We run batches of 200 mm wafers through vertical furnaces in our own clean rooms and repair the equipment ourselves. Each furnace needs a five-finger wafer handling robot. It takes five wafers at once from a cassette, turns, changes their spacing and sets them into the furnace's boat. It must also move one wafer alone, for test wafers and gaps in a batch.

The robot hangs on the furnace's lift, which does all raising and lowering. Wafers may be touched only underneath and at the edge. The robot must report, finger by finger, whether a wafer is there. A furnace at rest costs us more than spare parts do, so a broken finger must be replaceable alone, with the robot on its lift. No cable may hang loose outside. The motor drives and power supplies stand in a separate cabinet.

This is a premium product. Price matters, but after reliability and cleanliness.

| Item | Target or limit |
|---|---|
| Quantity | 200 a year |
| Wafer | 200 mm across, 0.725 mm thick |
| Payload | 0.2 kg a finger, 1 kg in all |
| Wafer spacing | cassette 6.35 mm; boats 9 to 15 mm |
| Travel in and out | at least 220 mm, at 350 mm/s or more |
| Turn | at least 210°, at 140°/s or more |
| Placing repeatability | 0.2 mm |
| Radius swept when turning, fingers drawn back | at most 300 mm |
| Overall height | at most 510 mm |
| Mass | at most 25 kg |
| Surroundings | indoor clean room, 0 to 40 °C |
| Lift face | vertical, 372 mm from the turning axis; two rows 108 mm apart, each with M6 bolts at ±33 and ±63 mm and 6 mm dowels at ±48 mm from the centre line |

# The design

## What five wafers ask for

A 200 mm wafer weighs 53 g (π × 100² × 0.725 mm³ × 2.33 mg/mm³), so 0.2 kg a finger leaves ample margin. Height is scarcer. At 6.35 mm spacing, a wafer and a finger with its edge stops share each gap. A blade 2 mm thick with stops 1.1 mm high leaves 6.35 − 0.725 − 3.1 = 2.5 mm for lifting, sag and errors.

Fully out, the wafers' centres are 404 mm from the turning axis. Their 1 kg tilts the turning bearing with only 4 N m, so the moving structure matters more than the payload.

## Layout under a 510 mm ceiling

A beam on two ribs carries the turning unit. Above it turns a long trough with two carriages side by side. One carries the head with four fingers. The other carries the middle finger on an upright outside the head's hood, and its holder enters through a slot.

| Choice | Alternative | Why it loses |
|---|---|---|
| Two carriages in one trough | A second slide on top of the first | Another 90 mm stage makes the 461 mm robot 551 mm high |
| Turn motor beside a hollow reducer | Motor in line below it | Closes the central way that eleven leads need |
| One pitch motor with two double-handed screws | A motor for each moving finger | Three more motors make nine 5 mm leads to the head, 45 mm side by side: the whole gap between the carriages |
| Aluminium structure | Steel | The trough floor alone, 449 × 148 × 12 mm before pocketing, goes from 2.2 to 6.3 kg |

## Turning with the cables through the middle

A 200 W servo drives a size 25 strain wave reducer through a 24:48 belt. The total ratio is 2 × 51 = 102. The motor's 0.64 N m becomes 65 N m before losses, so the reducer's 39 N m rating governs.

I take 17 kg of turning mass at a generous 0.2 m radius, or 0.68 kg m². Reaching 160°/s (2.8 rad/s) in 0.4 s then needs 0.68 × 7 = 4.8 N m, besides the drive's own inertia. The reducer's crossed roller bearing carries the slide.

Two urethane blocks stop the turn 2.5° past its ±120° range. The 98 N m peak at 81 mm is 1210 N. The lug covers 18 × 8 mm of a block, which gives 8.4 MPa. A hit at full speed adds the energy of the turning mass and its drive, which is still to be worked out.

## Two slides that must not collide

Each carriage has a 15 mm rail with two blocks, and a 12 mm ball screw with 10 mm lead. A 100 W servo gives 2π × 0.32 / 0.010 = 201 N before losses, rated at 160 N. Allowing 8 kg for the loaded head and 2 m/s², accelerating that mass takes 16 N, besides the screw's and motor's inertia.

The screws are fixed at the rear and float in front. Over 440 mm and 40 °C, aluminium outgrows steel by about 0.2 mm; the front bearing has 1 mm.

The hood's slot is closed at its rear, so the head must never run ahead of the middle finger. A buffer on the head's carriage picks up the other carriage after 1 mm, 7 mm before the holder meets the slot's end.

## Changing the spacing evenly

The outer pair of fingers runs on a screw with 2 mm lead, the inner pair on one with 1 mm. Each screw has right- and left-hand tracks, and one belt turns both equally. The spacing therefore stays even about the fixed middle finger, from 6 to 16 mm.

A finger with carrier and wafer weighs under 1 kg, or 10 N, against a 60 N rating. That rating takes 60 × 0.002 / 2π = 0.019 N m of the motor's 0.16 N m. Equal weights on one screw balance each other; a holding brake takes the difference when power fails.

## Fingers that can be levelled and replaced

The blades are ground alumina: stiff, clean and static-dissipative. Three pads 0.3 mm high carry the wafer inside four stops. A fibre sensor under each wafer looks up across 1.3 mm, within its 1 to 3 mm range.

The holders are 5.4 mm thick, so 0.6 mm remains between them at 6 mm spacing. Each of their mounting screws clamps its own shim, chosen in 0.01 mm steps. On a spacing finger one step moves the tip 335 / 28 × 0.01 = 0.12 mm.

## Making 200 a year without tooling

| Pieces | Material | Process and what it asks |
|---|---|---|
| Beam, ribs, flange, hub, trough, carriages, head frame, carriers | aluminium 6061-T6, anodised | milled; inside corners take a cutter's radius |
| Sheet covers, hood, lids | stainless 304, 1 mm | laser cut, most of them bent with 1 mm inner radius and relieved corners |
| Clamp plates, bearing caps | stainless 304, 1.5 and 3 mm | laser cut, then drilled, tapped or countersunk as needed |
| Finger holders | stainless 303 | milled |
| Interlock striker | stainless 430, magnetic | laser cut |
| Cable tube | acetal | turned |
| Wafer pads and stops | PPSU | turned, heat-staked into the blades |
| Junction boards | FR4 | etched and populated |

Servos, reducer, ball screws, rails, blades, cable chains, belts, bearings, sensors and connectors are bought.

## Leads that turn, slide and stay inside

Two round connectors sit in the beam's rear wall, between the ribs. Seven 5 mm and four 2.5 mm leads hang in a bight under the beam, then rise through an acetal tube in the reducer. Clamps or cord grips hold them on both sides of the turn. Two chains with 28 mm bend radius follow the carriages. That is 5.6 diameters for a 5 mm lead, so chain-rated cable is essential.

## Building it and getting back in

The beam, ribs and turning unit go together first, then the trough with its rails and carriages, the drive plate, screws and front plate. The head is built on the bench and bolted to its carriage. The upright with the middle finger slides on after it, until its stop pin meets the bracket.

For levelling, the hood's lid comes off: the holder screws turn from above and the shims change through the window. The sensor housing stands in front of one shim each of the top and bottom fingers, and comes off for those two. For a new blade, the spacing goes to 16 mm and the middle finger runs out. Three blades are unclamped from above and two from below.

## Check against the brief

- **Quantity:** met; no made piece needs a mould or die of its own.
- **Wafer and payload:** met for size. Tip sag at 0.2 kg is estimated at 0.6 mm; to be tested.
- **Spacing:** met, 6 to 16 mm for the 6.35 to 15 mm asked.
- **Travel:** met, 250 mm (at least 220) on both slides at 420 mm/s (at least 350), with the motors at 2520 of 3000 rpm.
- **Turn:** met, 240° (at least 210°) at 160°/s (at least 140°/s), with the motor at 2720 rpm.
- **Repeatability:** to be tested.
- **Swept radius:** met, 271 mm (at most 300) at the belt cover's rear corner (√(224² + 153²)).
- **Height:** met, 461 mm (at most 510).
- **Mass:** estimated at 20 to 23 kg; to be weighed.
- **Surroundings:** thermal growth is allowed for; particle count is to be tested, because the carriage slots are open.
- **Lift face:** met, 396 − 24 = 372 mm from the turning axis, with eight bolt holes and four dowel holes in rows 108 mm apart.
- **One wafer alone:** met only with the other four fingers empty.
- **Wafer contact:** met, pads underneath and stops at the edge.
- **Wafer sensing:** met, one sensor a finger.
- **No loose cables outside:** met; the fibres of four fingers cross a narrow gap into the sensor housing, and the middle one's lies in grooves.
- **Single-finger replacement:** met in the layout; key access is to be tried.
- **Separate cabinet:** met, no drive or power supply is on the robot; two sockets connect it.
- **Reliability:** not shown; the lives of reducer, screws, belts and moving leads must be worked out from the buyer's yearly moves.
- **Price:** not costed.

These weak spots stay open:

- The middle finger may run alone only while the others are empty. I have to ask the buyer whether that suits every gap in a batch. At 6 mm spacing its holder passes 1.0 mm above the stops below.
- The stops are a fence and do not centre a wafer. Friction carries it, so acceleration must stay gentle; slip tests must set its limit in the drives.
- The turn and both slides have no holding brakes. Left to coast when power fails, they could strike or pinch someone working at the furnace, so the servo drives must short these motors' windings whenever power or torque is cut, through contacts that close without power. That isn't in the model yet. Each axis still runs on before it stops, and can still strike or pinch. Before release, how far each one runs, and whether the wafers slip, must be measured at full speed and load.
- Nothing senses a wafer's temperature and the head has no exhaust, so the furnace must let wafers cool first. The buyer has yet to say how hot they arrive.

design.py (build123d, millimetres) builds the pieces and their assembly, and ends with product, the parts list, where each made piece names the folder of its shop programs. Its other words: bodies: what moves as one, the first standing still; joins: how the copies of a body hold; joints: a tree, each at 0 in the pose drawn; after: joints that move first; couples: gears, screws, belts and cables; cables: drawn only; order: each copy with the way it comes from, and how far; show: about six seconds of the product at work; stands: false if it is held, hung or bolted down; mounted: what a wall, door or bench holds; part_of: the larger machine; in_place: wound, tied or threaded where it sits; yearly: how many are made in a year; spec: the ratings, loads, sizes and flows of such a product; turn: leaves its place by turning; drives: what moves each axis; tools: tool points with their payload; unit: two parts of one bought reducer or screw. Part 1 of 4:

FILE: design.py
"""Five-finger wafer handling robot: turn, main slide, single-blade slide and blade pitch."""

import math

from build123d import *


X, Y, Z = Vector(1, 0, 0), Vector(0, 1, 0), Vector(0, 0, 1)
HERE = Location()
CUT = Mode.SUBTRACT
BOTH = (1, -1)  # far side, near side

# ---------------------------------------------------------------- sizes

SHEET, BEND, SEAM = 1, 1, 0.2  # all covers: thickness, inner bend radius, gap at a seam
LEAD_IN, PILOT, TIGHT, SLIP = 0.4, 0.6, 0.02, 0.02  # close bores: chamfer, drilled depth past the reamer, interference, play
DOWEL_SLOT, DOWEL_ROOM = 2, 0.5  # a slot for a second dowel: between its centres, and past the dowel's end
BEARING_GRIP = 0.005  # interference of a k5 journal in a small ball bearing
HALF = 75  # half the width of beam and slide
INNER = HALF - SHEET

# Beam, ribs, flange and lower cover
BEAM_FRONT, BEAM_REAR, BEAM_LOW, BEAM_TOP = -83, 248, 127, 179
BEAM_WALL, BEAM_BOSS, SKIRT_LOW, DECK_LOW = 6, 10, 115, 171
COVER_KNEE, COVER_SLOPE = 56, 30
COVER_HEEL = BEAM_FRONT + COVER_KNEE / math.tan(math.radians(COVER_SLOPE))
COVER_SCREW_Z = 121
FLANGE_X, FLANGE_THICK, FLANGE_HALF, FLANGE_Z = 380, 16, 82, (82, 208)
FLANGE_ROWS, FLANGE_BOLTS, FLANGE_PINS = (91, 199), (33, 63), 48
RIB_THICK, RIB_Z, RIB_BLEND = 12, (98, 188), 4
RIB_Y = HALF - RIB_THICK / 2
RIB_WINDOW = [(266, 149, 7), (361, 131, 7), (361, 174, 7), (266, 170, 7)]
RIB_FOOT, RIB_FOOT_Y, RIB_BOLT_Y = 10, 46, 54
SOCKET_Y, SOCKET_Z, SOCKET_SHELLS, SOCKET_FLANGE, SOCKET_PLAY = (-23, 25), 151, (24, 20), 2.5, 1  # for the motors, for the signals
SHELLS = {24: (42.9, 34.9, 36.5, 38.1), 20: (36.5, 29.4, 30.2, 31.8)}  # MIL-DTL-26482 box receptacles: flange, screw square, rear barrel, front shell
EARTH_Y, BUSH_HOLE = (-46, -34), 10

# Turn: size 25 strain wave unit, 5M belt, 60 mm servo
AXIS_X = 24
UNIT_SEAT, UNIT_FLANGE, UNIT_D, UNIT_PILOT, UNIT_BOLTS = 159.5, 26, 110, 90, 102
OUTPUT_D, OUTPUT_TOP, OUTPUT_BOLTS, OUTPUT_SCREWS, UNIT_LENGTH, UNIT_RATIO = 85, 183, 77, 16, 55.5, 51
INPUT_D, INPUT_BORE, INPUT_BOLTS, INPUT_THREAD, INPUT_END = 38, 29, 33.5, 6, OUTPUT_TOP - UNIT_LENGTH  # SHF-25-2UH: six M3 in the hollow input's end face
TURN_CENTRES, TURN_TEETH, TURN_PULLEY_Z = 133.6, (48, 24), 118
MOTOR_PLATE, TRUNK_Y, TRUNK_SIDE, TRUNK_LENGTH, TRUNK_FOOT = 8, 41, 20, 32, 3
TURN_RANGE, STOP_AT = 120, 122.5
STOP_R, STOP_HALF, STOP_SUNK, STOP_HIGH, BUFFER_LENGTH = (72, 90), 11, 2, 10, 18
STOP_X, STOP_REACH = [AXIS_X + r for r in STOP_R], STOP_HALF + BUFFER_LENGTH
HUB_LOW, HUB_D, HUB_SPIGOT, HUB_BOLTS, TURN_HOME_R = 181, 120, 50, 102, 65
HUB_PLATE, HUB_HALF = 5, (76, 73)
TUBE_D, TUBE_BORE, TUBE_COLLAR, TUBE_RIM, TUBE_CHAMFER, TUBE_LOW = 26, 22, 32, 2, 0.8, 104

# Slide
SLIDE_FRONT, SLIDE_LOW, FLOOR_TOP, SIDE_TOP, LID_TOP = -235, 195, 207, 268, 285
LID_LOW, LID_HALF, LID_LIP, LID_SLOPE, SIDE_LIP = LID_TOP - SHEET, 49, 7.5, 35, 7.5
FRONT_X = (SLIDE_FRONT + SHEET, SLIDE_FRONT + SHEET + 10)
FRONT_MID = sum(FRONT_X) / 2
DRIVE_X, BELT_REAR = (214, 230), 248
WING_Y, WING_LOW, BELT_BUMP, BELT_HALF = -153, 204, 272, 56
BOX_FRONT, BOX_Y, BOX_Z = 136, (-151, -94), (207, 266.5)
SIDE_SCREW_Z, SIDE_SCREW_X = 200, (FRONT_MID, -78, 73, 206)
TAB_X, TAB_Z, TAB_LIP = (9, 36), (194, 218), 7
STROKE = 250
WALL_X, WALL_LENGTH, WALL_THICK, WALL_LEDGE, WALL_LOW, WALL_TOP = 33, 362, 10, 2, FLOOR_TOP - 1.5, 240.5
WALL_Y = INNER - WALL_THICK
RAIL_Z, RAIL_LENGTH, RAIL_HOLES, BLOCK_X = 224.5, 360, 40, (135, 179)
SCREW_Y, SCREW_Z, SCREW_LEAD = 38, 257, 10
NUT_D, NUT_BOLTS = 24, 32
MOTOR_SEAT, MAIN_MOTOR, SINGLE_MOTOR = 219, (0, 228), (-122.4, 236)
SERVO_PLATE, SERVO_PLATE_HOLES, BELT_SLACK, BELT_PULL = 6, (6.2, 17), 2, 1  # a motor slides so far each way
DUCT_Z = (207, 215.5)  # the side motor's leads in drive plate and belt cover
FLOAT = 1  # room between a ball screw's front bearing and the front cover
PAIR_X, FRONT_BEARING_X, PULLEY_X = DRIVE_X[0] - 0.2, FRONT_X[0] + FLOAT, 232
CAP_THICK, CAP_SIDE = 3, 28
CARRIAGE_X, NECK_Y = (112, 202), (56.5, 66.5)
LEG_Y, LEG_LOW, BODY_Y, BODY_Z = (39.5, WALL_Y - 16), 208.5, 22.5, (241.8, 273)
CHANNEL_X, CHANNEL_LOW, CHANNEL_Y, CHANNEL_STEP = (160, 182), 266, (64.5, 73), 276
CHAIN_Y, CHAIN_WIDE, CHAIN_HIGH, CHAIN_WALLS, CHAIN_R = (6, -17), (25, 10), 10, (2.5, 1.5), 28  # main and single chain
CHAIN_X, LOOP_X, END_LINK, LOOP_Y = (-61, 118), -65, 15, (-7.3, -2.2, 2.9, 8.5)  # fixed and moving end, middle of the bend, leads in the main chain
PERCH_Z, PERCH_THICK = (251, FLOOR_TOP + 2 * CHAIN_R), 10.5  # the chain brackets
PICK_UP_X, PICK_UP_Y, PICK_UP_GAP, SINGLE_AMPLIFIER = 190, -16.5, 1, (186, -26.5)
COMB_HALF, COMB_HIGH, COMB_SLOT, STRAP_THICK = (7, 16.5), 7, (20.5, 4.5), 1.5
THIN_LEAD, THIN_GROOVE = 2.5, (3, 2.2)  # earth and sensor leads, and the groove that squeezes one
LEAD_HIGH, THIN_HIGH = COMB_HIGH - COMB_SLOT[1] / 2, COMB_HIGH - THIN_GROOVE[1] / 2
LEAD_CLAMP_HALF, LEAD_CLAMP_Y, LEAD_CLAMP_HIGH, LEAD_CLAMP_SCREW = 7, (-2.8, 7.2), 4, (4, 4.2)  # from the middle of its groove
HOME_X, HOME_Y, HOME_HIGH, HOME_GAP = 134.5, 31, 7.4, 0.8
BUMPER_Y, BUMPER_Z, BUMPER_LENGTH, OVERRUN = sum(LEG_Y) / 2, 214, 10, 2

# Single-blade carriage, bracket, upright and dog
SHELF_Y, SHELF_Z = -90, (272, 289)
UPRIGHT_X, UPRIGHT_Y, UPRIGHT_LOW, HORN_X = (77, 230), (-75, -69), 308, 16
ARM_Y = sum(UPRIGHT_Y) / 2
BRACKET_TOP, BRACKET_X, BRACKET_FOOT_X, BRACKET_Y, BRACKET_LIP = 330, (97, 200), (123, 194), -92, 2.5
SCALLOP = (7.5, 3)  # width and corner radius of the openings over the bracket's screws
LEDGE_X, LEDGE_Y, LEDGE_LOW = (60, 72), -54, 365
ARM_SCREW_AT = [(92, ARM_Y), (107, ARM_Y), (146, ARM_Y), (sum(LEDGE_X) / 2, LEDGE_Y - 4)]  # the fourth stands on the ledge
FIBRE_X, FIBRE_Z, FIBRE_BEND, FIBRE_DIP = (82, 165), 355, 8, (-38, -46)  # the middle blade's fibre down the upright, and where it passes through its holder
FIBRE_GROOVE, FIBRE_STRIP = (3.5, 2.8), 9  # width and depth of its groove, and width of the strip over it
DOG_Y, DOG_LOW, DOG_X, DOG_KNEE = (SHELF_Y - 7, SHELF_Y), 201.5, (90.5, 124.5), 215.5
DOG_STEM, DOG_ARM_Z, DOG_ARM_END = (98.5, 107), (275.5, 286.5), 163.5

# Head
HOOD_X, HOOD_HALF, HOOD_Z, HOOD_CHAMFER = (90, 254), 68, (302, 461), 64
HEAD_HALF = HOOD_HALF - SHEET
HOOD_REAR = HOOD_X[1] - BEND - SHEET - SEAM
PANEL_X = 122.5  # the far side comes off from here back
WINDOW_Y, WINDOW_Z, SLOT_END, SLOT_Z = (-52, 62), (339, 413), 182, (371, 384)
SENSOR_X, SENSOR_Y, SENSOR_Z, NOSE_X, NOSE_Z, TOUCH_AT = 32, 40, (335, 421), 15, (398, 417), (57, 393)
ROOM_X, ROOM_Y, ROOM_Z, AMPLIFIER, AMPLIFIER_X, AMPLIFIER_Z = (42, 86), 48, (341, 415), (30, 20, 8), 59, (378, 356)  # inside the sensor housing
TONGUE_Y, TONGUE_Z, TONGUE_HALF, TONGUE_END, POST_X = (56.5, 61), (348, 404), 7, 105, (92.5, 114)
BASE_TOP, TOP_Z, HEAD_WALL_X, BACK_X = 312, (437, 445), (142, 150), (243, 251)
HEAD_WALL_MID, BACK_MID, TOP_MID = sum(HEAD_WALL_X) / 2, sum(BACK_X) / 2, sum(TOP_Z) / 2
EAR_X, CHEEK_X, CHEEK_LOW, CHEEK_THICK = (108, 137), (108, 184), 389, 8
PITCH_X, PITCH_Y, PITCH_RAIL_Y, PITCH_MOTOR_X, PITCH_LEADS = 119.5, 39, 13, 172.7, (2, 1)
PITCH_D, PITCH_JOURNAL, PITCH_SEAT = 8, 6, 5.5
PITCH_BEARING, WAVE_WASHER = (6, 15, 5), (12, 14.8, 1.2)  # bore, diameter and width; the washer as fitted, 2 when free
PITCH_NUT_D, PITCH_NUT_LENGTH, PITCH_NUT_FLANGE, PITCH_NUT_FLATS, PITCH_NUT_BOLTS = 14, 12, 27, 18, 21
CARRIER_THICK, CARRIER_BOSS, CARRIER_HIGH, NUT_PLAY = 12, 9.5, 20, 0.5  # every nut finds its screw's line before it is clamped
CARRIER_X, CARRIER_Y, CARRIER_PIN_Y = (95, HEAD_WALL_X[0] - 10), (25, 53), 47.5
# Two dowels aim each holder. Each of its screws clamps a shim of its own, chosen to 0.01, so the level doesn't hang on the screws' tension.
# All are turned from above: those of the lower holders through key ways in what lies over them
SHIM, SHIM_WIDE, SHIM_REACH, KEY_WAY, HEAD_ROOM = 0.5, 7, (7, 3), 3.5, 2  # a shim's tab and its open end, from the screw; depth for a lower holder's screw heads
HOLDER_PIN_AT, UPPER_SCREW_AT, LOWER_SCREW_AT = [(115, 28), (105, 50)], [(99, 28.5), (99, 43.5), (127, 15.5)], [(99, 34), (99, 49), (127, 10.5)]

# Blades
BLADE_Z, PITCH, PITCH_RANGE = 376, 6.5, (6, 16)
BLADE_TIP, BLADE_ROOT, BLADE_HALF, FORK_HALF, FORK_DEEP = -236, 14, 37.5, 20, 53
BLADE_THICK, BLADE_THIN, BLADE_STEP, CLAMP_LENGTH = 2, 1.5, -150, 32
HOLDER_THICK, CLAMP_THICK, CLAMP_SINK, HOLDER_REAR, ARM_END = 5.4, 1.5, 4.5, 91, 174
HOLDER_FACE = HOLDER_THICK / 2
UPRIGHT_TOP = BLADE_Z - HOLDER_FACE - SHIM
BLADE_FACE = HOLDER_FACE - CLAMP_THICK
BLADE_LOW, CLAMP_END = BLADE_FACE - BLADE_THICK, BLADE_ROOT + CLAMP_LENGTH
# Each blade is changed alone, at the widest pitch and with the middle one run out: the upper and the bottom blade have their screws underneath,
# and the middle one's are reached through the forks of the blades over it
CLAMP_AT, CLAMP_SCREW_LENGTH = [(BLADE_ROOT + x, y) for x in (7, 27) for y in (-16, 0, 16)], 5
FROM_ABOVE, FROM_BELOW = (0, 2, 3), (1, 4)
EYE_X, EYE_Y, EYE_WIDE, EYE_THICK, EYE_PLAY = -35, 7, 6, 1, 0.2  # each holder's wafer sensor
EYE_OUT, EYE_Z, FIBRE_BUSH = 79, 0.3, (1.3, 2, 10)  # where its fibre leaves the holder; bore, hole and length of the bush there
EYE_FOOT_X, EYE_FOOT_HALF, EYE_ROOM_X, EYE_ROOM_HALF = (53, 65), 10, (52, 85), 29  # the sensor's foot, and the covered pocket in which it lies
PITCH_SHOULDERS = (BASE_TOP - BLADE_Z, TOP_Z[0] - BLADE_Z)  # of a pitch screw, from its middle
PITCH_LUGS, PITCH_OVERRUN = [((108.5, 114.5), (CARRIER_Y[0], 30)), ((127, CARRIER_X[1]), (47, CARRIER_Y[1]))], 1  # the pitch's end stop, on the top carrier
PITCH_LUG_TOP = PITCH_SHOULDERS[1] - 2 * PITCH_RANGE[1] - HOLDER_FACE - PITCH_OVERRUN
PITCH_ENDS = (PITCH_SHOULDERS[0] - PITCH_SEAT, PITCH_SHOULDERS[1] + 21)
WAFER_X, WAFER_D = -130, 200  # SEMI M1
PAD_D, PAD_STEM, PAD_RIVET, PAD_HIGH, PAD_AT = 6, 3, 0.5, 0.3, [(-212, 29), (-212, -29), (-45, 0)]
WAFER_STOP_Y, WAFER_STOP_GAP, WAFER_STOP_WALL, WAFER_STOP_HIGH, WAFER_STOP_SLOPE = 33, 1.6, PAD_HIGH, 1.1, 60
WAFER_STOP_AT = [(WAFER_X - u * math.sqrt(((WAFER_D + PAD_D) / 2 + WAFER_STOP_GAP) ** 2 - WAFER_STOP_Y ** 2), v * WAFER_STOP_Y) for u in BOTH for v in BOTH]
PAD_HEAD = (PAD_HIGH - 0.2, PAD_HIGH, 0.2)  # wall, height, and run of the slope between
WAFER_STOP_HEAD = (WAFER_STOP_WALL, WAFER_STOP_HIGH, (WAFER_STOP_HIGH - WAFER_STOP_WALL) / math.tan(math.radians(WAFER_STOP_SLOPE)))

# Junction boards
BOARD, BOARD_THICK, BOARD_RADIUS, BOARD_HOLES, SPACER = (80, 48), 1.6, 2, (36, 20), 6
PLUG_PITCH = 2.5  # JST XA, latched
BOARD_INPUTS = [(x, y) for y in (18, -18) for x in (-24, -8, 8, 24)]

# ISO metric screws: pitch, tap drill, clearance hole, counterbore, cap head, hexagon key
METRIC = {2: (0.4, 1.6, 2.4, 4.5, 3.8, 1.5), 3: (0.5, 2.5, 3.4, 6, 5.5, 2.5), 4: (0.7, 3.3, 4.5, 7.5, 7, 3),
          5: (0.8, 4.2, 5.5, 9.5, 8.5, 4), 6: (1, 5, 6.6, 11, 10, 5)}
CAP, BUTTON, SUNK, GRUB = "ISO4762", "ISO7380", "ISO10642", "ISO4026"

# Servos by watts: flange side and thickness, corner relief, pilot, bolt circle, hole, shaft, its length, body length
SERVOS = {200: (60, 8, 16.7, 50, 70, 5.5, 14, 30, 88), 100: (40, 5, 12.6, 30, 46, 4.5, 8, 25, 76), 50: (40, 5, 12.6, 30, 46, 4.5, 8, 25, 104)}

# ---------------------------------------------------------------- places


def facing(point, way, across=None):
    """A place at the point, with its z along way and its x along across."""
    return Plane(point, x_dir=across, z_dir=way).location


def ring(diameter, count, start=0, centre=(0, 0)):
    turns = [math.radians(start + 360 * k / count) for k in range(count)]
    return [(centre[0] + diameter / 2 * math.cos(t), centre[1] + diameter / 2 * math.sin(t)) for t in turns]


def square(side):
    return [Pos(u * side / 2, v * side / 2, 0) for u in BOTH for v in BOTH]


def about_axis(radius, angle):
    return ring(2 * radius, 1, angle, (AXIS_X, 0))[0]


def on_carriers(carriers, spots):
    return [CARRIERS[k] * Pos(x, CARRIER_HANDS[k] * y, 0) for k in carriers for x, y in spots]


def copies(name, count):
    return [f"{name}-{k + 1}" for k in range(count)]


class Screws:
    """Equal screws whose heads face way and bear at the seats; they pass through grip. The set repeats in each frame."""

    def __init__(self, name, kind, d, length, way, grip, seats, frames=(HERE,)):
        self.name, self.kind, self.d, self.length, self.grip = name, kind, d, length, grip
        self.own = [facing(seat, way) for seat in seats]
        self.places = [frame * place for frame in frames for place in self.own]
        self.copies = copies(name, len(self.places))
        self.size = f"{kind} M{d}x{length}"


class Pins:
    """Dowels that cross a joint face at the points, and stand out of it along way."""

    def __init__(self, name, d, length, way, out, points, frames=(HERE,)):
        self.name, self.d, self.length, self.out = name, d, length, out
        self.own = [facing(point, way) for point in points]
        self.faces = [frame * place for frame in frames for place in self.own]
        self.places = [face * Pos(0, 0, out - length) for face in self.faces]
        self.copies = copies(name, len(self.places))
        self.size = f"ISO2338 {d}x{length}"


ON_AXIS = Pos(AXIS_X, 0, 0)
TURN_MOTOR_AT = Pos(AXIS_X + TURN_CENTRES, 0, SKIRT_LOW - MOTOR_PLATE)
TURN_PULLEYS = [Pos(x, 0, TURN_PULLEY_Z) for x in (AXIS_X, AXIS_X + TURN_CENTRES)]
TURN_BUFFERS = [Pos(sum(STOP_X) / 2, s * (STOP_HALF + BUFFER_LENGTH / 2), BEAM_TOP) for s in BOTH]
SOCKETS = [facing((BEAM_REAR, y, SOCKET_Z), X, Y) for y in SOCKET_Y]
TRUNK_PLUGS = [TURN_MOTOR_AT * facing((0, s * TRUNK_Y, 0), -Z, -s * X) for s in (-1, 1)]  # z down, y outward
TRUNK_WAYS = [(u * 4.5, TRUNK_SIDE / 2 + v * 4.5) for v in (-1, 1) for u in (-1, 1)]
# Earth lugs, each with its barrel along x: in and out on the beam, in and out on the slide, in on the head
EARTHS = [*(facing((BEAM_REAR - 14, y, COVER_SCREW_Z), -X, -Z) for y in EARTH_Y), facing((-26, HOME_Y, FLOOR_TOP), Z, X), facing((4, 18.5, FLOOR_TOP), Z, -X),
          facing((222, 50, BASE_TOP), Z, -X)]
WALLS = [Pos(WALL_X, s * WALL_Y, WALL_LOW) * Rot(0, 0, 90 - 90 * s) for s in BOTH]
RAILS = [facing((WALL_X, s * WALL_Y, RAIL_Z), -s * Y, X) for s in BOTH]
BLOCKS = [facing((x, s * WALL_Y, RAIL_Z), -s * Y, X) for s in BOTH for x in BLOCK_X]
SCREW_AXES = [facing((0, s * SCREW_Y, SCREW_Z), X, Y) for s in BOTH]  # z along the slide, y up
SLIDE_MOTORS = [facing((MOTOR_SEAT, *MAIN_MOTOR), X, -Z), facing((MOTOR_SEAT, *SINGLE_MOTOR), X, -Y)]
BUMPERS = [facing((x, s * BUMPER_Y, BUMPER_Z), way) for s in BOTH for x, way in zip(CARRIAGE_X, (-X, X))]
PICK_UP = facing((PICK_UP_X, PICK_UP_Y, sum(PERCH_Z) / 2), -X)
END_LINKS = [Pos(x, y, z) for y in CHAIN_Y for x, z in zip(CHAIN_X, (FLOOR_TOP, PERCH_Z[1]))]
COMBS = [*(link * Pos(END_LINK + 2 + COMB_HALF[0], 0, 0) for link in END_LINKS[:2]), Pos(AXIS_X + 31, 0, FLOOR_TOP)]  # both ends of the main chain; the slide motors' leads
# A clamp for each thin lead on each side of a joint. Round the cable tube's mouth: earth, both home leads, the middle amplifier's lead; that lead on the single carriage;
# and under the deck, before the board: both home leads, the amplifier's lead
LEAD_CLAMPS = [*(facing((x, y, FLOOR_TOP), Z, s * X) for x, y, s in ((1, HOME_Y, -1), (45, HOME_Y, -1), (45, -HOME_Y, 1), (-9, CHAIN_Y[1], -1))),
               facing((148, -15.2, PERCH_Z[1]), Z, -X), *(facing((99, y, DECK_LOW), -Z, s * X) for y, s in ((46, -1), (-46, 1), (-58, 1)))]
BLADES = [Pos(0, 0, BLADE_Z + k * PITCH) for k in (2, 1, 0, -1, -2)]
PITCH_AXES = [Pos(PITCH_X, s * PITCH_Y, 0) for s in BOTH]  # outer pair, inner pair
PITCH_MOTOR_AT = Pos(PITCH_MOTOR_X, 0, TOP_Z[0] + 1 - SERVO_PLATE)
SERVO_PLATES = [*SLIDE_MOTORS, PITCH_MOTOR_AT * Rot(0, 0, 90)]
SERVO_PLATE_SPOTS = [(u * SERVO_PLATE_HOLES[0], v * SERVO_PLATE_HOLES[1]) for u in BOTH for v in BOTH]
PITCH_RAILS = [facing((HEAD_WALL_X[0], s * PITCH_RAIL_Y, BLADE_Z), -X, Z) for s in BOTH]
# Each carrier stands on its holder's face, those under the middle upside down: right carriers for the top and lower blade, left ones for the bottom and upper
CARRIERS = [Pos(0, 0, BLADE_Z + up * (k * PITCH + HOLDER_FACE)) * Rot(90 - 90 * up, 0, 0) for k, up in ((2, 1), (1, -1), (2, -1), (1, 1))]
CARRIER_HANDS, CARRIED, UPPER, LOWER = (1, 1, -1, -1), (0, 3, 4, 1), (0, 3), (1, 2)  # the hand and the blade of each carrier; those over and under the middle
PITCH_NUTS = [place * Pos(PITCH_X, hand * PITCH_Y, CARRIER_THICK) * Rot(0, 0, -45 * hand) for place, hand in zip(CARRIERS, CARRIER_HANDS)]
PITCH_BLOCKS = [place * facing((HEAD_WALL_X[0], hand * PITCH_RAIL_Y, 10), -X, Z) for place, hand in zip(CARRIERS, CARRIER_HANDS)]
SHIMS = [*(spot for k in range(4) for spot in on_carriers([k], UPPER_SCREW_AT if k in UPPER else LOWER_SCREW_AT)), *(facing((*p, UPRIGHT_TOP), Z, -Y) for p in ARM_SCREW_AT)]
MOTOR_PULLEYS = [*(motor * Pos(0, 0, PULLEY_X - MOTOR_SEAT) for motor in SLIDE_MOTORS), Pos(PITCH_MOTOR_X, 0, TOP_Z[1] + 1)]
SCREW_PULLEYS = [axis * Pos(0, 0, PULLEY_X) for axis in SCREW_AXES]
PITCH_PULLEYS = [axis * Pos(0, 0, TOP_Z[1] + 1) * Rot(0, 0, 90) for axis in PITCH_AXES]
BOARDS = [facing((114, 0, DECK_LOW - SPACER), -Z, Y), facing((218, 0, BASE_TOP + SPACER), Z, Y)]
BOARD_SPOTS = [(u * BOARD_HOLES[0], v * BOARD_HOLES[1]) for u in BOTH for v in BOTH]
HOME_SENSORS = [facing((AXIS_X - TURN_HOME_R, 0, BEAM_TOP), Z, -Y), *(Pos(HOME_X, s * HOME_Y, FLOOR_TOP) for s in BOTH),
                facing((HEAD_WALL_X[0], CARRIER_PIN_Y, BLADE_Z + 2 * PITCH + HOLDER_FACE + 5), -X, Z)]
# The amplifiers of the wafer sensors, from the top blade down: two stacks in the sensor housing, and the middle blade's on its own carriage
AMPLIFIERS = [facing((AMPLIFIER_X, ROOM_Y + k * AMPLIFIER[2], z), Y, X) for z in AMPLIFIER_Z for k in range(2)]
AMPLIFIERS.insert(2, facing((*SINGLE_AMPLIFIER, CHANNEL_LOW), Z, -X))
DECK_WAY = Pos(AXIS_X - TURN_HOME_R - 1, 27, BEAM_TOP)
TOUCH = facing((SENSOR_X, *TOUCH_AT), -X, Y)
TAB_SPOTS = [(x, -HALF - SHEET, 202) for x in (19, 31)]
BELT_BOSSES = [(WING_Y + 5.5, WING_LOW + 5.5), (WING_Y + 5.5, SIDE_TOP - 5.5), (BELT_HALF - 5.5, WING_LOW + 5.5), (0, BELT_BUMP - 5.5)]
BOX_WALL_Y, BOX_POST_Y = BOX_Y[1] - 3, BOX_Y[0] + SHEET + 3

# ---------------------------------------------------------------- fasteners

# Stainless A2-70, but class 12.9 steel on the reducer. Set screws, nuts and all screws of the drives go in with medium thread lock.
RIB_SCREWS = Screws("Rib screw", CAP, 6, 20, X, RIB_FOOT, [(BEAM_REAR + RIB_FOOT, s * RIB_BOLT_Y, z) for s in BOTH for z in (136, 170)])
RIB_PINS = Pins("Rib dowel", 4, 12, X, 6, [(BEAM_REAR, s * RIB_BOLT_Y, 153) for s in BOTH])
FLANGE_SCREWS = Screws("Flange screw", CAP, 6, 20, X, 9, [(FLANGE_X + 9, s * RIB_Y, z) for s in BOTH for z in (108, 143, 178)])
FLANGE_DOWELS = Pins("Flange dowel", 4, 12, X, 6, [(FLANGE_X, s * RIB_Y, 160) for s in BOTH])
COVER_SCREWS = Screws("Lower cover screw", BUTTON, 4, 8, -Y, SHEET, [(x, -HALF, COVER_SCREW_Z) for x in (-42, 43.5, 129, 214.5)],
                      [HERE, Pos(0, 0, 2 * COVER_SCREW_Z) * Rot(180, 0, 0)])
COVER_END_SCREWS = Screws("Lower cover end screw", BUTTON, 4, 8, -X, SHEET, [(BEAM_FRONT, s * 48, COVER_SCREW_Z) for s in BOTH])
SOCKET_SCREWS = Screws("Socket screw", CAP, 3, 8, Z, SOCKET_FLANGE, [(0, 0, SOCKET_FLANGE)],
                       [socket * spot for socket, shell in zip(SOCKETS, SOCKET_SHELLS) for spot in square(SHELLS[shell][1])])
UNIT_SCREWS = Screws("Reducer screw", CAP, 4, 35, -Z, UNIT_FLANGE, [(*p, UNIT_SEAT - UNIT_FLANGE) for p in ring(UNIT_BOLTS, 12)], [ON_AXIS])
INPUT_SCREWS = Screws("Reducer pulley screw", CAP, 3, 12, -Z, 7, [(*p, INPUT_END - 7) for p in ring(INPUT_BOLTS, 6)], [ON_AXIS])
HUB_SCREWS = Screws("Hub screw", CAP, 4, 16, Z, 7.5, [(*p, OUTPUT_TOP + 7.5) for p in ring(OUTPUT_BOLTS, OUTPUT_SCREWS, 180 / OUTPUT_SCREWS)], [ON_AXIS])
TURN_MOTOR_SCREWS = Screws("Turn motor screw", CAP, 5, 16, -Z, SERVOS[200][1], [(*p, -SERVOS[200][1]) for p in ring(70, 4, 45)], [TURN_MOTOR_AT])
TRUNK_SCREWS = Screws("Trunk plug screw", CAP, 3, 8, Z, TRUNK_FOOT, [(u * 10, TRUNK_SIDE / 2 + 5, TRUNK_FOOT) for u in BOTH], TRUNK_PLUGS)
EARTH_SCREWS = Screws("Earth screw", CAP, 4, 8, Z, 0.8, [(0, 0, 0.8)], EARTHS)
PLATE_SCREWS = Screws("Motor plate screw", CAP, 4, 16, -Z, MOTOR_PLATE, [(u * 20, v * 69.4, 0) for u in BOTH for v in BOTH], [TURN_MOTOR_AT])
TURN_GRUBS = Screws("Turn pulley set screw", GRUB, 4, 6, Y, 0, [(AXIS_X + TURN_CENTRES, 12.5, TURN_PULLEY_Z - 4)])
STOP_SCREWS = Screws("Turn stop screw", CAP, 4, 12, Z, 6.5, [(sum(STOP_X) / 2, s * 5, BEAM_TOP - STOP_SUNK + 6.5) for s in BOTH])
TURN_HOME_PIN = Pins("Turn home pin", 4, 6, -Z, SLIDE_LOW - HUB_PLATE - BEAM_TOP - HOME_HIGH - HOME_GAP, [(AXIS_X - TURN_HOME_R, 0, SLIDE_LOW - HUB_PLATE)])
HUB_PIN = Pins("Hub dowel", 4, 12, Z, 6, [(*about_axis(HUB_BOLTS / 2, 90), SLIDE_LOW)])
FLOOR_SCREWS = Screws("Floor screw", CAP, 5, 20, Z, 6.5, [(*p, SLIDE_LOW + 6.5) for p in ring(HUB_BOLTS, 8, 22.5, (AXIS_X, 0))])
WALL_SCREWS = Screws("Wall screw", CAP, 4, 16, -Z, 6, [(s * x, WALL_THICK / 2, -6) for s in BOTH for x in (2 * RAIL_HOLES, 155)], WALLS)
RAIL_SCREWS = Screws("Rail screw", CAP, 3, 12, Z, 5.5, [(k * RAIL_HOLES, 0, 5.5) for k in range(-4, 5)], RAILS)
BLOCK_SCREWS = Screws("Block screw", CAP, 3, 12, Z, LEG_Y[1] - LEG_Y[0], [(u * 10, v * 12.5, WALL_Y - LEG_Y[0]) for u in BOTH for v in BOTH], BLOCKS)
SLIDE_HOME_PINS = Pins("Slide home pin", 4, 16, -Y, 11, [(HOME_X, LEG_Y[0], FLOOR_TOP + HOME_HIGH + HOME_GAP + 2)], [HERE, Pos(2 * HOME_X, 0, 0) * Rot(0, 0, 180)])
SLIDE_STOPS = Pins("Slide stop pin", 8, 24, Z, 12, [(CARRIAGE_X[0] - STROKE - BUMPER_LENGTH - OVERRUN - 4, s * BUMPER_Y, FLOOR_TOP) for s in BOTH])
NUT_SCREWS = Screws("Ball nut screw", CAP, 4, 16, -Z, 10, [(*p, CARRIAGE_X[0] - 10) for p in ring(NUT_BOLTS, 4, 45)], SCREW_AXES)
FRONT_SCREWS = Screws("Front plate screw", CAP, 4, 16, -Z, 7.5, [(FRONT_MID, y, FLOOR_TOP - 7.5) for y in (-55, 0, 55)])
FRONT_PINS = Pins("Front plate dowel", 4, 16, Z, 6, [(FRONT_MID, s * 35, FLOOR_TOP) for s in BOTH])
DRIVE_SCREWS = Screws("Drive plate screw", CAP, 4, 20, X, 11.5, [(DRIVE_X[0] + 11.5, s * y, z) for s in BOTH for y, z in ((28, 201), (WALL_Y + WALL_THICK / 2, 232))])
DRIVE_PINS = Pins("Drive plate dowel", 4, 12, X, 6, [(DRIVE_X[0], s * 56, 201) for s in BOTH])
CAP_SCREWS = Screws("Bearing cap screw", CAP, 3, 8, -Z, CAP_THICK + 0.2, [(u * 11, v * 11, PAIR_X - CAP_THICK) for u in BOTH for v in BOTH], SCREW_AXES)
SERVO_SCREWS = Screws("Servo flange screw", CAP, 4, 10, -Z, SERVOS[100][1], [(*p, -SERVOS[100][1]) for p in ring(46, 4, 45)], SERVO_PLATES)
MOTOR_SCREWS = Screws("Slide motor screw", BUTTON, 3, 10, Z, 5, [(*p, SERVO_PLATE + 5) for p in SERVO_PLATE_SPOTS], SERVO_PLATES[:2])
GRUBS = Screws("Pulley set screw", GRUB, 3, 4, Y, 0, [(0, 7.5, 6)], MOTOR_PULLEYS + SCREW_PULLEYS)
PITCH_GRUBS = Screws("Pitch pulley set screw", GRUB, 3, 4, Y, 0, [(0, 6.5, 6)], PITCH_PULLEYS)
BELT_COVER_SCREWS = Screws("Belt cover screw", CAP, 3, 20, X, 14.5, [(DRIVE_X[1] + 14.5, *p) for p in BELT_BOSSES])
BOX_WALL_SCREWS = Screws("Motor box wall screw", CAP, 3, 20, X, 12.5, [(DRIVE_X[0] + 12.5, y, SINGLE_MOTOR[1] + s * 9) for y in (BOX_WALL_Y, BOX_POST_Y) for s in BOTH])
BOX_TOP_SCREWS = Screws("Motor cover screw", BUTTON, 3, 6, Z, SHEET, [(x, BOX_WALL_Y, BOX_Z[1]) for x in (146, 204)],
                        [HERE, Pos(0, 2 * BOX_WALL_Y, sum(BOX_Z)) * Rot(180, 0, 0)])
BOX_SIDE_SCREW = Screws("Motor cover side screw", BUTTON, 3, 6, -Y, SHEET, [(207, BOX_Y[0], SINGLE_MOTOR[1])])
BOX_CORNER_SCREW = Screws("Motor cover corner screw", BUTTON, 3, 6, Z, SHEET, [(208, -139, BOX_Z[1])])
SIDE_SPOTS = [*((x, SIDE_SCREW_Z) for x in SIDE_SCREW_X), (FRONT_MID, 261), (WALL_X + 150, 235)]
FAR_SCREWS = Screws("Far cover screw", BUTTON, 3, 6, Y, SHEET, [(x, HALF, z) for x, z in SIDE_SPOTS])
NEAR_SCREWS = Screws("Near cover screw", BUTTON, 3, 6, -Y, SHEET, [(x, -HALF, z) for x, z in SIDE_SPOTS])
TAB_SCREWS = Screws("Tab screw with thread lock", BUTTON, 3, 8, -Y, 2 * SHEET, TAB_SPOTS)
FRONT_COVER_SCREWS = Screws("Front cover screw", BUTTON, 3, 6, -X, SHEET, [(SLIDE_FRONT, s * 39, 276.5) for s in BOTH])
LID_SCREWS = Screws("Lid screw", BUTTON, 3, 6, Z, SHEET, [(x, s * 31, LID_TOP) for x in (FRONT_MID, sum(DRIVE_X) / 2) for s in BOTH])
COMB_SCREWS = Screws("Comb screw", CAP, 3, 16, Z, COMB_HIGH + STRAP_THICK, [(0, s * 13.5, COMB_HIGH + STRAP_THICK) for s in BOTH], COMBS)
LEAD_CLAMP_SCREWS = Screws("Lead clamp screw", CAP, 3, 8, Z, LEAD_CLAMP_HIGH, [(s * LEAD_CLAMP_SCREW[0], LEAD_CLAMP_SCREW[1], LEAD_CLAMP_HIGH) for s in BOTH], LEAD_CLAMPS)
LINK_SCREWS = Screws("End link screw", SUNK, 2, 6, Z, CHAIN_WALLS[1], [(x, 0, CHAIN_WALLS[1]) for x in (4.5, 11)], END_LINKS)
MAIN_PERCH_SCREWS, SINGLE_PERCH_SCREWS = (Screws(f"{side} chain bracket screw", CAP, 4, 12, -s * Y, 6, [(x, s * (BODY_Y - 6), SCREW_Z) for x in (157, 172)])
                                          for side, s in (("Main", 1), ("Single", -1)))
GUARD_SCREWS = Screws("Lead guard screw", BUTTON, 3, 6, Z, SHEET, [(x, 30, BODY_Z[1] + SHEET) for x in (CHANNEL_X[0] - 4, CHANNEL_X[1] + 4)])
SENSOR_SCREWS = Screws("Home sensor screw", CAP, 3, 10, Z, 4.3, [(-9, 0, 4.3)], HOME_SENSORS)
BOARD_SCREWS = Screws("Board screw", CAP, 3, 12, Z, BOARD_THICK + SPACER, [(*p, BOARD_THICK) for p in BOARD_SPOTS], BOARDS)
BRACKET_SCREWS = Screws("Bracket screw", CAP, 4, 12, Z, 4, [(x, -85.5, SHELF_Z[1] + 4) for x in (140, 187)])
BRACKET_PINS = Pins("Bracket dowel", 4, 12, Z, 6, [(x, -75, SHELF_Z[1]) for x in (132, 186)])
UPRIGHT_SCREWS = Screws("Upright screw", BUTTON, 3, 8, -Y, BRACKET_LIP, [(x, UPRIGHT_Y[0] - BRACKET_LIP, 325.5) for x in (142, 155, 175, 188)])
UPRIGHT_STOP = Pins("Upright stop pin", 3, 6, -Y, 2, [(125, UPRIGHT_Y[0], 316)])
ARM_SCREWS = Screws("Middle holder screw", BUTTON, 3, 12, Z, HOLDER_THICK + SHIM, [(*p, BLADE_Z + HOLDER_FACE) for p in ARM_SCREW_AT])
ARM_PINS = Pins("Middle holder dowel", 3, 8, Z, 4, [(x, ARM_Y, UPRIGHT_TOP) for x in (99.5, 168)])
DOG_SCREWS = Screws("Dog screw", BUTTON, 3, 12, -Y, SHELF_Y - DOG_Y[0], [(x, DOG_Y[0], sum(DOG_ARM_Z) / 2) for x in (146, 157)])
STRIKER_SCREWS = Screws("Striker screw", BUTTON, 3, 6, -Y, SHEET, [(x, DOG_Y[0] - SHEET, DOG_LOW + 5.5) for x in (DOG_X[0] + 4.5, DOG_X[1] - 4.5)])
HEAD_SCREWS = Screws("Head screw", CAP, 5, 20, Z, 10, [(x, 60, BASE_TOP) for x in (122.5, 146, 192)])
HEAD_PINS = Pins("Head dowel", 4, 12, Z, 6, [(x, 50, HOOD_Z[0]) for x in (134, 186)])
HEAD_WALL_SCREWS = Screws("Head wall screw", CAP, 4, 12, -Z, 5.5, [(x, y, BASE_TOP - 5.5) for x, y in ((HEAD_WALL_MID, -44), (HEAD_WALL_MID, 0), (HEAD_WALL_MID, 38), (BACK_MID, -50), (BACK_MID, 50))])
HEAD_WALL_PINS = Pins("Head wall dowel", 4, 12, -Z, 6, [(HEAD_WALL_MID, s * 27, BASE_TOP) for s in BOTH])
TOP_SCREWS = Screws("Head top screw", CAP, 4, 12, Z, 3.5, [(HEAD_WALL_MID, y, TOP_Z[0] + 3.5) for y in (-44, 0, 38)])
TOP_PINS = Pins("Head top dowel", 4, 12, Z, 6, [(HEAD_WALL_MID, s * 27, TOP_Z[0]) for s in BOTH])
CHEEK_SCREWS = Screws("Cheek screw", CAP, 3, 16, Z, 8, [(x, -62, TOP_Z[1]) for x in (146, 176)])
PITCH_RAIL_SCREWS = Screws("Pitch rail screw", CAP, 3, 8, Z, 3, [(20 * k - 50, 0, 3) for k in range(6)], PITCH_RAILS)
CARRIER_SCREWS = Screws("Carrier screw", CAP, 3, 12, Z, CARRIER_BOSS, [(u * 5, v * 7.5, 10 + CARRIER_BOSS) for u in BOTH for v in BOTH], PITCH_BLOCKS)
PITCH_NUT_SCREWS = Screws("Pitch nut screw", CAP, 3, 10, Z, 4, [(u * PITCH_NUT_BOLTS / 2, 0, 4) for u in BOTH], PITCH_NUTS)
HOLDER_SCREWS = Screws("Holder screw", CAP, 3, 16, Z, CARRIER_THICK, [(0, 0, CARRIER_THICK)], on_carriers(UPPER, UPPER_SCREW_AT[:2]))
REAR_HOLDER_SCREWS = Screws("Rear holder screw", CAP, 3, 25, Z, CARRIER_HIGH, [(0, 0, CARRIER_HIGH)], on_carriers(UPPER, UPPER_SCREW_AT[2:]))
LOWER_HOLDER_SCREWS = Screws("Lower holder screw", BUTTON, 3, 10, -Z, HOLDER_THICK - HEAD_ROOM + SHIM, [(0, 0, HEAD_ROOM - HOLDER_THICK)], on_carriers(LOWER, LOWER_SCREW_AT))
HOLDER_PINS = Pins("Holder dowel", 2.5, 8, -Z, 4, [(0, 0, SHIM)], on_carriers(range(4), HOLDER_PIN_AT))
PITCH_HOME_PIN = Pins("Pitch home pin", 4, 6, X, HEAD_WALL_X[0] - HOME_HIGH - HOME_GAP - CARRIER_X[1], [(CARRIER_X[1], CARRIER_PIN_Y, 5)], CARRIERS[:1])
PITCH_MOTOR_SCREWS = Screws("Pitch motor screw", BUTTON, 3, 12, Z, 7, [(*p, SERVO_PLATE + 7) for p in SERVO_PLATE_SPOTS], SERVO_PLATES[2:])
CLAMP_SCREWS = Screws("Clamp screw", SUNK, 2, CLAMP_SCREW_LENGTH, Z, CLAMP_THICK + BLADE_THICK, [(*p, HOLDER_FACE) for p in CLAMP_AT], [BLADES[k] for k in FROM_ABOVE])
UNDER_SCREWS = Screws("Under clamp screw", SUNK, 2, CLAMP_SCREW_LENGTH, -Z, CLAMP_SCREW_LENGTH - CLAMP_THICK, [(*p, HOLDER_FACE - CLAMP_SCREW_LENGTH) for p in CLAMP_AT],
                      [BLADES[k] for k in FROM_BELOW])
EYE_SCREWS = Screws("Wafer sensor screw", SUNK, 2, CLAMP_SCREW_LENGTH, Z, CLAMP_THICK + BLADE_THICK, [(sum(EYE_FOOT_X) / 2, EYE_Y + s * 6.5, HOLDER_FACE) for s in BOTH], BLADES)
BLADE_PINS = Pins("Blade dowel", 2.5, 5, Z, 3.1, [(BLADE_ROOT + 16, y, BLADE_LOW) for y in (-28, 28)], BLADES)
HOOD_SPOTS = {1: [(103, 325), (135, 307), (200, 307), (239, 307)], -1: [(239, 307), (115, 396), (177, 396)]}
HOOD_LID_SPOTS = [(115, TOP_MID), (130, TOP_MID)]
FAR_HOOD_SCREWS = Screws("Far hood screw", BUTTON, 3, 6, Y, SHEET, [(x, HOOD_HALF, z) for x, z in HOOD_SPOTS[1]])
NEAR_HOOD_SCREWS = Screws("Near hood screw", BUTTON, 3, 6, -Y, SHEET, [(x, -HOOD_HALF, z) for x, z in HOOD_SPOTS[-1]])
FAR_LID_SCREWS, NEAR_LID_SCREWS = (
    Screws(f"{side} hood lid screw", BUTTON, 3, 8, s * Y, 2 * SHEET, [*((x, s * HOOD_HALF, z) for x, z in HOOD_LID_SPOTS), *((BACK_MID, s * (HOOD_HALF + SHEET), z) for z in (322, 367))])
    for side, s in (("Far", 1), ("Near", -1)))
POST_SCREWS = Screws("Sensor post screw", CAP, 4, 12, -Z, 5.5, [(x, TONGUE_Y[1], BASE_TOP - 5.5) for x in (POST_X[0] + 5.5, POST_X[1] - 5.5)])
HOUSING_SCREWS = Screws("Sensor housing screw", BUTTON, 3, 12, Y, HOOD_HALF - TONGUE_Y[1], [(TONGUE_END - 4, HOOD_HALF, z) for z in TONGUE_Z])
HOUSING_PINS = Pins("Sensor housing dowel", 2.5, 6, Y, 2, [(POST_X[0] + 3, TONGUE_Y[1], z) for z in TONGUE_Z])
STACK_SCREWS = Screws("Amplifier stack screw", BUTTON, 3, 20, Z, 2 * AMPLIFIER[2], [(s * 10, 0, AMPLIFIER[2]) for s in BOTH], AMPLIFIERS[1::3])
AMPLIFIER_SCREWS = Screws("Amplifier screw", BUTTON, 3, 12, Z, AMPLIFIER[2], [(s * 10, 0, AMPLIFIER[2]) for s in BOTH], AMPLIFIERS[2:3])
SENSOR_COVER_SCREWS = Screws("Sensor cover screw", BUTTON, 3, 6, Y, SHEET, [(62, HOOD_HALF, z) for z in (SENSOR_Z[0] + 3, SENSOR_Z[1] - 3)])
FASTENERS = [v for v in list(globals().values()) if isinstance(v, (Screws, Pins))]

# ---------------------------------------------------------------- features


def outline(points):
    """A sketch through the points; a third number rounds that corner."""
    with BuildSketch() as sketch:
        Polygon(*[p[:2] for p in points], align=None)
        for x, y, radius in (p for p in points if len(p) > 2 and p[2]):
            fillet(sketch.vertices().sort_by_distance((x, y, 0))[0], radius)
    return sketch.sketch


def oblong(us, vs, radius=0):
    (u0, u1), (v0, v1) = sorted(us), sorted(vs)
    return [(u0, v0, radius), (u1, v0, radius), (u1, v1, radius), (u0, v1, radius)]


def slot(centre, length, width, angle=0):
    """A sketch of a slot at an angle to the first axis, so long between the centres of its ends."""
    with BuildSketch() as sketch:
        with Locations(centre):
            SlotCenterToCenter(length, width, rotation=angle)
    return sketch.sketch


def prism(axis, span, section, mode=Mode.ADD):
    """Extrudes a sketch or list of corners over the span of an axis. It is drawn in (y, z) for X, (x, z) for Y, (x, y) for Z."""
    low, high = sorted(span)
    plane = Plane.YZ.offset(low) if axis == X else Plane.XZ.offset(-low) if axis == Y else Plane.XY.offset(low)
    extrude(plane * (outline(section) if isinstance(section, list) else section), high - low, dir=axis, mode=mode)


def turned(profile, places=(HERE,), mode=Mode.ADD):
    """Revolves (radius, z) points about the z of each place."""
    with BuildPart(mode=Mode.PRIVATE) as body:
        revolve(Plane.XZ * outline(profile), Axis.Z)
    add([place * body.part for place in places], mode=mode)


def holes(places, d, top, bottom):
    with Locations(*[place * Pos(0, 0, (top + bottom) / 2) for place in places]):
        Cylinder(d / 2, abs(top - bottom), mode=CUT)


def clearance(screws, places=None, sunk=0):
    """Clearance holes; sunk counterbores them."""
    places = screws.places if places is None else places
    holes(places, METRIC[screws.d][2], 0, -screws.grip)
    if sunk:
        holes(places, METRIC[screws.d][3], sunk, 0)


def thread(places, d, depth, drilled=None):
    """Blind tapped holes, from z = 0 of each place down."""
    pitch, drill = METRIC[d][:2]
    end = drilled or depth + 2 * pitch
    turned([(0, 0), (d / 2, 0), (d / 2, -depth), (drill / 2, -depth), (drill / 2, -end), (0, -end)], places, CUT)


def tapped(screws, places=None, through=0):
    """The threads that the screws go into: blind, or through a wall of that thickness."""
    mouths = [place * Pos(0, 0, -screws.grip) for place in (screws.places if places is None else places)]
    if through:
        holes(mouths, screws.d, 0, -through)
    else:
        thread(mouths, screws.d, screws.length - screws.grip + 2 * METRIC[screws.d][0])


def seat(places, d, depth, pilot=0):
    """Close bores with a lead-in, from z = 0 of each place down; a reamed blind one has its pilot hole below."""
    r = d / 2
    end = [(r - 0.1, -depth), (r - 0.1, -depth - pilot), (0, -depth - pilot)] if pilot else [(0, -depth)]
    turned([(0, 0), (r + LEAD_IN, 0), (r, -LEAD_IN), (r, -depth), *end], places, CUT)


def pressed(pins, faces=None, through=0):
    """Holes reamed under size, which hold the dowels."""
    seat(pins.faces if faces is None else faces, pins.d - TIGHT, through or pins.length - pins.out + 0.3, 0 if through else PILOT)


def located(pins, faces=None, through=0):
    """Reamed holes that slip over the dowels, with a little play."""
    seat([face * Rot(180, 0, 0) for face in (pins.faces if faces is None else faces)], pins.d + SLIP, through or pins.out + 0.7, 0 if through else PILOT)

def hole_and_slot(pins, through=0):
    """A reamed hole slips over the first dowel and a blind slot over the second. The slot points at the hole, so their distance may be off.."""
    first, second = pins.faces
    located(pins, [first], through)
    plane = Plane(second.position, x_dir=first.position - second.position, z_dir=second.z_axis.direction)
    extrude(plane * slot((0, 0), DOWEL_SLOT, pins.d + SLIP), pins.out + DOWEL_ROOM, dir=plane.z_dir, mode=CUT)


def home_pegs(sensors):
    """Holes for the pegs that keep the home sensors from turning on their screws."""
    holes([sensor * Pos(2.5, 0, 0) for sensor in sensors], 2.4, 0, -2.5)


def countersunk(screws, below=0):
    """Countersinks for heads that lie so far below the face."""
    with Locations(*[place * Pos(0, 0, below) for place in screws.own]):
        CounterSinkHole(METRIC[screws.d][2] / 2, CLAMP_SINK / 2 + below, counter_sink_angle=90)


def bent(points, thick=SHEET):
    """Corners of a bent section: the points run along one face, and the metal lies to their left."""
    ways = [(Vector(b) - Vector(a)).normalized() for a, b in zip(points, points[1:])]
    face, back = [], []
    for point, a, b in zip(points, [ways[0], *ways], [*ways, ways[-1]]):
        left = Z.cross(a + b) / (1 + a.dot(b))
        turn = a.cross(b).Z
        radii = (0, 0) if abs(turn) < 1e-6 else (BEND + thick, BEND) if turn > 0 else (BEND, BEND + thick)
        face.append((*point, radii[0]))
        back.append((point[0] + thick * left.X, point[1] + thick * left.Y, radii[1]))
    return face + back[::-1]


def gable(half):
    """The slide's end outline above the side covers, from the far side over to the near."""
    return [(half, SIDE_TOP), (LID_HALF + 1, LID_LOW), (-LID_HALF - 1, LID_LOW), (-half, SIDE_TOP)]


def motor_seat(axis, span, floor, centre, spots, slack):
    """A pocket in which a servo plate slides, with slots for its screws and the shaft; slack is the way that slackens the belt."""
    travel, shift = BELT_SLACK + BELT_PULL, slack * (BELT_SLACK - BELT_PULL) / 2
    u, v, half = centre[0] + shift, centre[1], SERVOS[100][0] / 2 + 0.5
    prism(axis, (span[0], floor), oblong((u - half - travel / 2, u + half + travel / 2), (v - half, v + half), 4), CUT)
    prism(axis, span, slot((u, v), travel, 11), CUT)
    for along, across in spots:
        prism(axis, span, slot((along + shift, across), travel, 3.5), CUT)


def key_holes(span, places):
    """Ways for a hexagon key to the upright screws at these places."""
    holes([Pos(place.position.X, place.position.Y, 0) for place in places], KEY_WAY, *span)


# ---------------------------------------------------------------- beam and turn


def make_beam():
    """A tray, open below, that carries the reducer in its deck."""
    inside, boss, front, rear = HALF - BEAM_WALL, HALF - BEAM_BOSS, BEAM_FRONT + BEAM_WALL, BEAM_REAR - 14
    bosses = [(118, inside, 10), (130, boss), (185, boss), (197, inside, 10), (rear, inside, 10)]  # the walls are thicker over the turn motor plate
    with BuildPart() as beam:
        prism(Z, (BEAM_LOW, BEAM_TOP), [(BEAM_FRONT, -HALF, 2.4), (BEAM_REAR, -HALF), (BEAM_REAR, HALF), (BEAM_FRONT, HALF, 2.4)])
        prism(Z, (SKIRT_LOW, BEAM_LOW), oblong((BEAM_FRONT + SHEET, BEAM_REAR - SHEET), (-INNER, INNER), 2))
        # two bays, and the reducer's seat between them
        for span, half in (((SKIRT_LOW, UNIT_SEAT), [(front, inside, 10), *bosses]),
                           ((UNIT_SEAT, DECK_LOW), [(AXIS_X - 60, 28), (AXIS_X - 22, inside, 10), (front, inside, 10)]),
                           ((UNIT_SEAT, DECK_LOW), [(AXIS_X + 60, 28), (AXIS_X + 22, inside, 10), *bosses])):
            prism(Z, span, half + [(x, -y, *r) for x, y, *r in half[::-1]], CUT)
        prism(Z, (DECK_LOW, DECK_LOW + 3), oblong((142, rear), (-boss, boss), 10), CUT)
        seat([facing((AXIS_X, 0, UNIT_SEAT), -Z)], UNIT_PILOT, BEAM_TOP - UNIT_SEAT)
        prism(Z, (BEAM_TOP - STOP_SUNK, BEAM_TOP), oblong((STOP_X[0] - 0.2, STOP_X[1] + 0.2), (-STOP_REACH - 0.1, STOP_REACH + 0.1), 3.5), CUT)  # keys the turn stop
        holes([DECK_WAY], BUSH_HOLE, 0, DECK_LOW - BEAM_TOP)  # home sensor's lead
        home_pegs(HOME_SENSORS[:1])
        for socket, shell in zip(SOCKETS, SOCKET_SHELLS):
            holes([socket], SHELLS[shell][2] + SOCKET_PLAY, 0, rear - BEAM_REAR)
        for screws in (UNIT_SCREWS, PLATE_SCREWS, SOCKET_SCREWS):
            tapped(screws)
        tapped(LEAD_CLAMP_SCREWS, LEAD_CLAMP_SCREWS.places[10:])
        tapped(RIB_SCREWS, through=14)
        tapped(STOP_SCREWS, through=BEAM_TOP - STOP_SUNK - DECK_LOW)
        tapped(EARTH_SCREWS, EARTH_SCREWS.places[:2], through=14 - SHEET)
        for screws in (COVER_SCREWS, COVER_END_SCREWS):
            tapped(screws, through=BEAM_BOSS - SHEET)
        tapped(BOARD_SCREWS, BOARD_SCREWS.places[:4])
        tapped(SENSOR_SCREWS, SENSOR_SCREWS.places[:1], through=BEAM_TOP - DECK_LOW)
        pressed(RIB_PINS)
    return beam.part


def rib(side):
    """A windowed web with a foot toward the beam and a blend toward the flange."""
    mine = slice(0, 1) if side > 0 else slice(1, 2)
    with BuildPart() as web:
        prism(Y, (side * RIB_FOOT_Y, side * (HALF + RIB_BLEND)), [(BEAM_REAR, BEAM_LOW), (FLANGE_X, RIB_Z[0]), (FLANGE_X, RIB_Z[1]), (BEAM_REAR, BEAM_TOP)])
        for corners in ([(BEAM_REAR + RIB_FOOT, 0), (FLANGE_X, 0), (FLANGE_X, HALF - RIB_THICK), (BEAM_REAR + RIB_FOOT, HALF - RIB_THICK)],
                        [(BEAM_REAR, HALF), (FLANGE_X - 1, HALF, RIB_BLEND), (FLANGE_X - 1, HALF + 10), (BEAM_REAR, HALF + 10)]):
            prism(Z, RIB_Z, [(x, side * y, *r) for x, y, *r in corners], CUT)
        prism(Y, (0, side * HALF), RIB_WINDOW, CUT)
        clearance(RIB_SCREWS, RIB_SCREWS.places[1 - side:3 - side])
        located(RIB_PINS, RIB_PINS.faces[mine])
        tapped(FLANGE_SCREWS, FLANGE_SCREWS.places[3 * mine.start:3 * mine.stop])
        pressed(FLANGE_DOWELS, FLANGE_DOWELS.faces[mine])
    return web.part


def make_far_rib():
    return rib(1)


def make_near_rib():
    return rib(-1)


def make_flange():
    """The face toward the furnace's lift: eight M6 bolts and four reamed holes for 6 mm pins."""
    rear = FLANGE_X + FLANGE_THICK
    with BuildPart() as flange:
        prism(X, (FLANGE_X, rear), oblong((-FLANGE_HALF, FLANGE_HALF), FLANGE_Z, 2))
        for ys in ((-57, -26), (-20, 20), (26, 57)):
            prism(X, (FLANGE_X, rear - 5), oblong(ys, (104, 186), 7), CUT)
        holes([facing((rear, s * y, z), X) for z in FLANGE_ROWS for y in FLANGE_BOLTS for s in BOTH], 6.6, 0, -FLANGE_THICK)
        seat([facing((rear, s * FLANGE_PINS, z), X) for z in FLANGE_ROWS for s in BOTH], 6 + SLIP, FLANGE_THICK)
        clearance(FLANGE_SCREWS, sunk=7)
        located(FLANGE_DOWELS)
    return flange.part


def make_lower_cover():
    """One blank: bottom, sloped nose, front, back and two sides."""
    top, edge = BEAM_LOW - SEAM, HALF - BEND - SHEET
    fold = (COVER_HEEL + 3, BEAM_REAR - 5)
    section = [(BEAM_FRONT, top), (BEAM_FRONT, COVER_KNEE), (COVER_HEEL, 0), (BEAM_REAR, 0), (BEAM_REAR, top)]
    with BuildPart() as cover:
        prism(Y, (SEAM - INNER, INNER - SEAM), bent(section))
        for s in BOTH:  # corner reliefs
            prism(Z, (-1, 4), oblong((COVER_HEEL - 5, BEAM_REAR + 1), (s * edge, s * HALF)), CUT)
        prism(X, fold, bent([(-HALF, 10), (-HALF, 0), (HALF, 0), (HALF, 10)]))
        rise = BEND + SHEET + 1.5
        toe = COVER_HEEL - rise / math.tan(math.radians(COVER_SLOPE))
        for s in BOTH:
            prism(Y, (s * INNER, s * HALF), [*section[:2], (toe, rise), (BEAM_REAR, rise), section[-1]])
        clearance(COVER_SCREWS)
        clearance(COVER_END_SCREWS)
    return cover.part


def make_turn_motor_plate():
    """Bridges the beam's walls."""
    with BuildPart() as plate:
        prism(Z, (0, MOTOR_PLATE), [(-27, -73.4, 3), (27, -73.4, 3), (35, -30), (35, 30), (27, 73.4, 3), (-27, 73.4, 3), (-35, 30), (-35, -30)])
        seat([facing((0, 0, 0), -Z)], 50 + SLIP, MOTOR_PLATE)  # 60 mm servo flange: pilot 50, circle 70
        tapped(TURN_MOTOR_SCREWS, TURN_MOTOR_SCREWS.own, through=MOTOR_PLATE)
        tapped(TRUNK_SCREWS, [TURN_MOTOR_AT.inverse() * place for place in TRUNK_SCREWS.places], through=MOTOR_PLATE)
        with BuildSketch():
            with Locations(*[tuple(place.position)[:2] for place in PLATE_SCREWS.own]):
                SlotCenterToCenter(3, 4.5)
        extrude(amount=MOTOR_PLATE, mode=CUT)
    return plate.part


def make_hub():
    """Centres on the reducer's output and carries the slide; it runs 2 mm over the deck as a gap seal."""
    r, plate = HUB_SPIGOT / 2 - 0.015, SLIDE_LOW - HUB_PLATE
    with BuildPart() as hub:
        prism(Z, (plate, SLIDE_LOW), oblong((AXIS_X - HUB_HALF[0], AXIS_X + HUB_HALF[0]), (-HUB_HALF[1], HUB_HALF[1]), 3))
        turned([(0, HUB_LOW), (HUB_D / 2, HUB_LOW), (HUB_D / 2, SLIDE_LOW), (r, SLIDE_LOW), (r, SLIDE_LOW + TUBE_RIM), (0, SLIDE_LOW + TUBE_RIM)], [ON_AXIS])
        for s in BOTH:  # lugs that meet the turn buffers face to face
            a, b = (Vector(radius, -s * STOP_REACH).rotate(Axis.Z, -s * STOP_AT) for radius in STOP_R)
            prism(Z, (HUB_LOW, plate), [(AXIS_X + x, y) for x, y in ((a.X, a.Y), (b.X, b.Y), (-HUB_HALF[0], b.Y), (-HUB_HALF[0], -s * 36))])
        seat([facing((AXIS_X, 0, HUB_LOW), -Z)], OUTPUT_D + SLIP, OUTPUT_TOP - HUB_LOW)
        holes([ON_AXIS], TUBE_D + 0.2, SLIDE_LOW, OUTPUT_TOP)
        holes([ON_AXIS], TUBE_COLLAR + 0.4, SLIDE_LOW + TUBE_RIM, SLIDE_LOW)
        clearance(HUB_SCREWS, sunk=4.5)
        tapped(FLOOR_SCREWS, through=SLIDE_LOW - HUB_LOW)
        pressed(TURN_HOME_PIN, through=HUB_PLATE)
        pressed(HUB_PIN)
    return hub.part


def make_turn_stop():
    """Backs the two turn buffers, which are bonded to it. It comes out with the slide turned across the beam.."""
    with BuildPart() as stop:
        prism(Z, (BEAM_TOP - STOP_SUNK, BEAM_TOP), oblong(STOP_X, (-STOP_REACH, STOP_REACH), 4))
        prism(Z, (BEAM_TOP, BEAM_TOP + STOP_HIGH), oblong(STOP_X, (-STOP_HALF, STOP_HALF)))
        clearance(STOP_SCREWS, sunk=STOP_HIGH)
    return stop.part
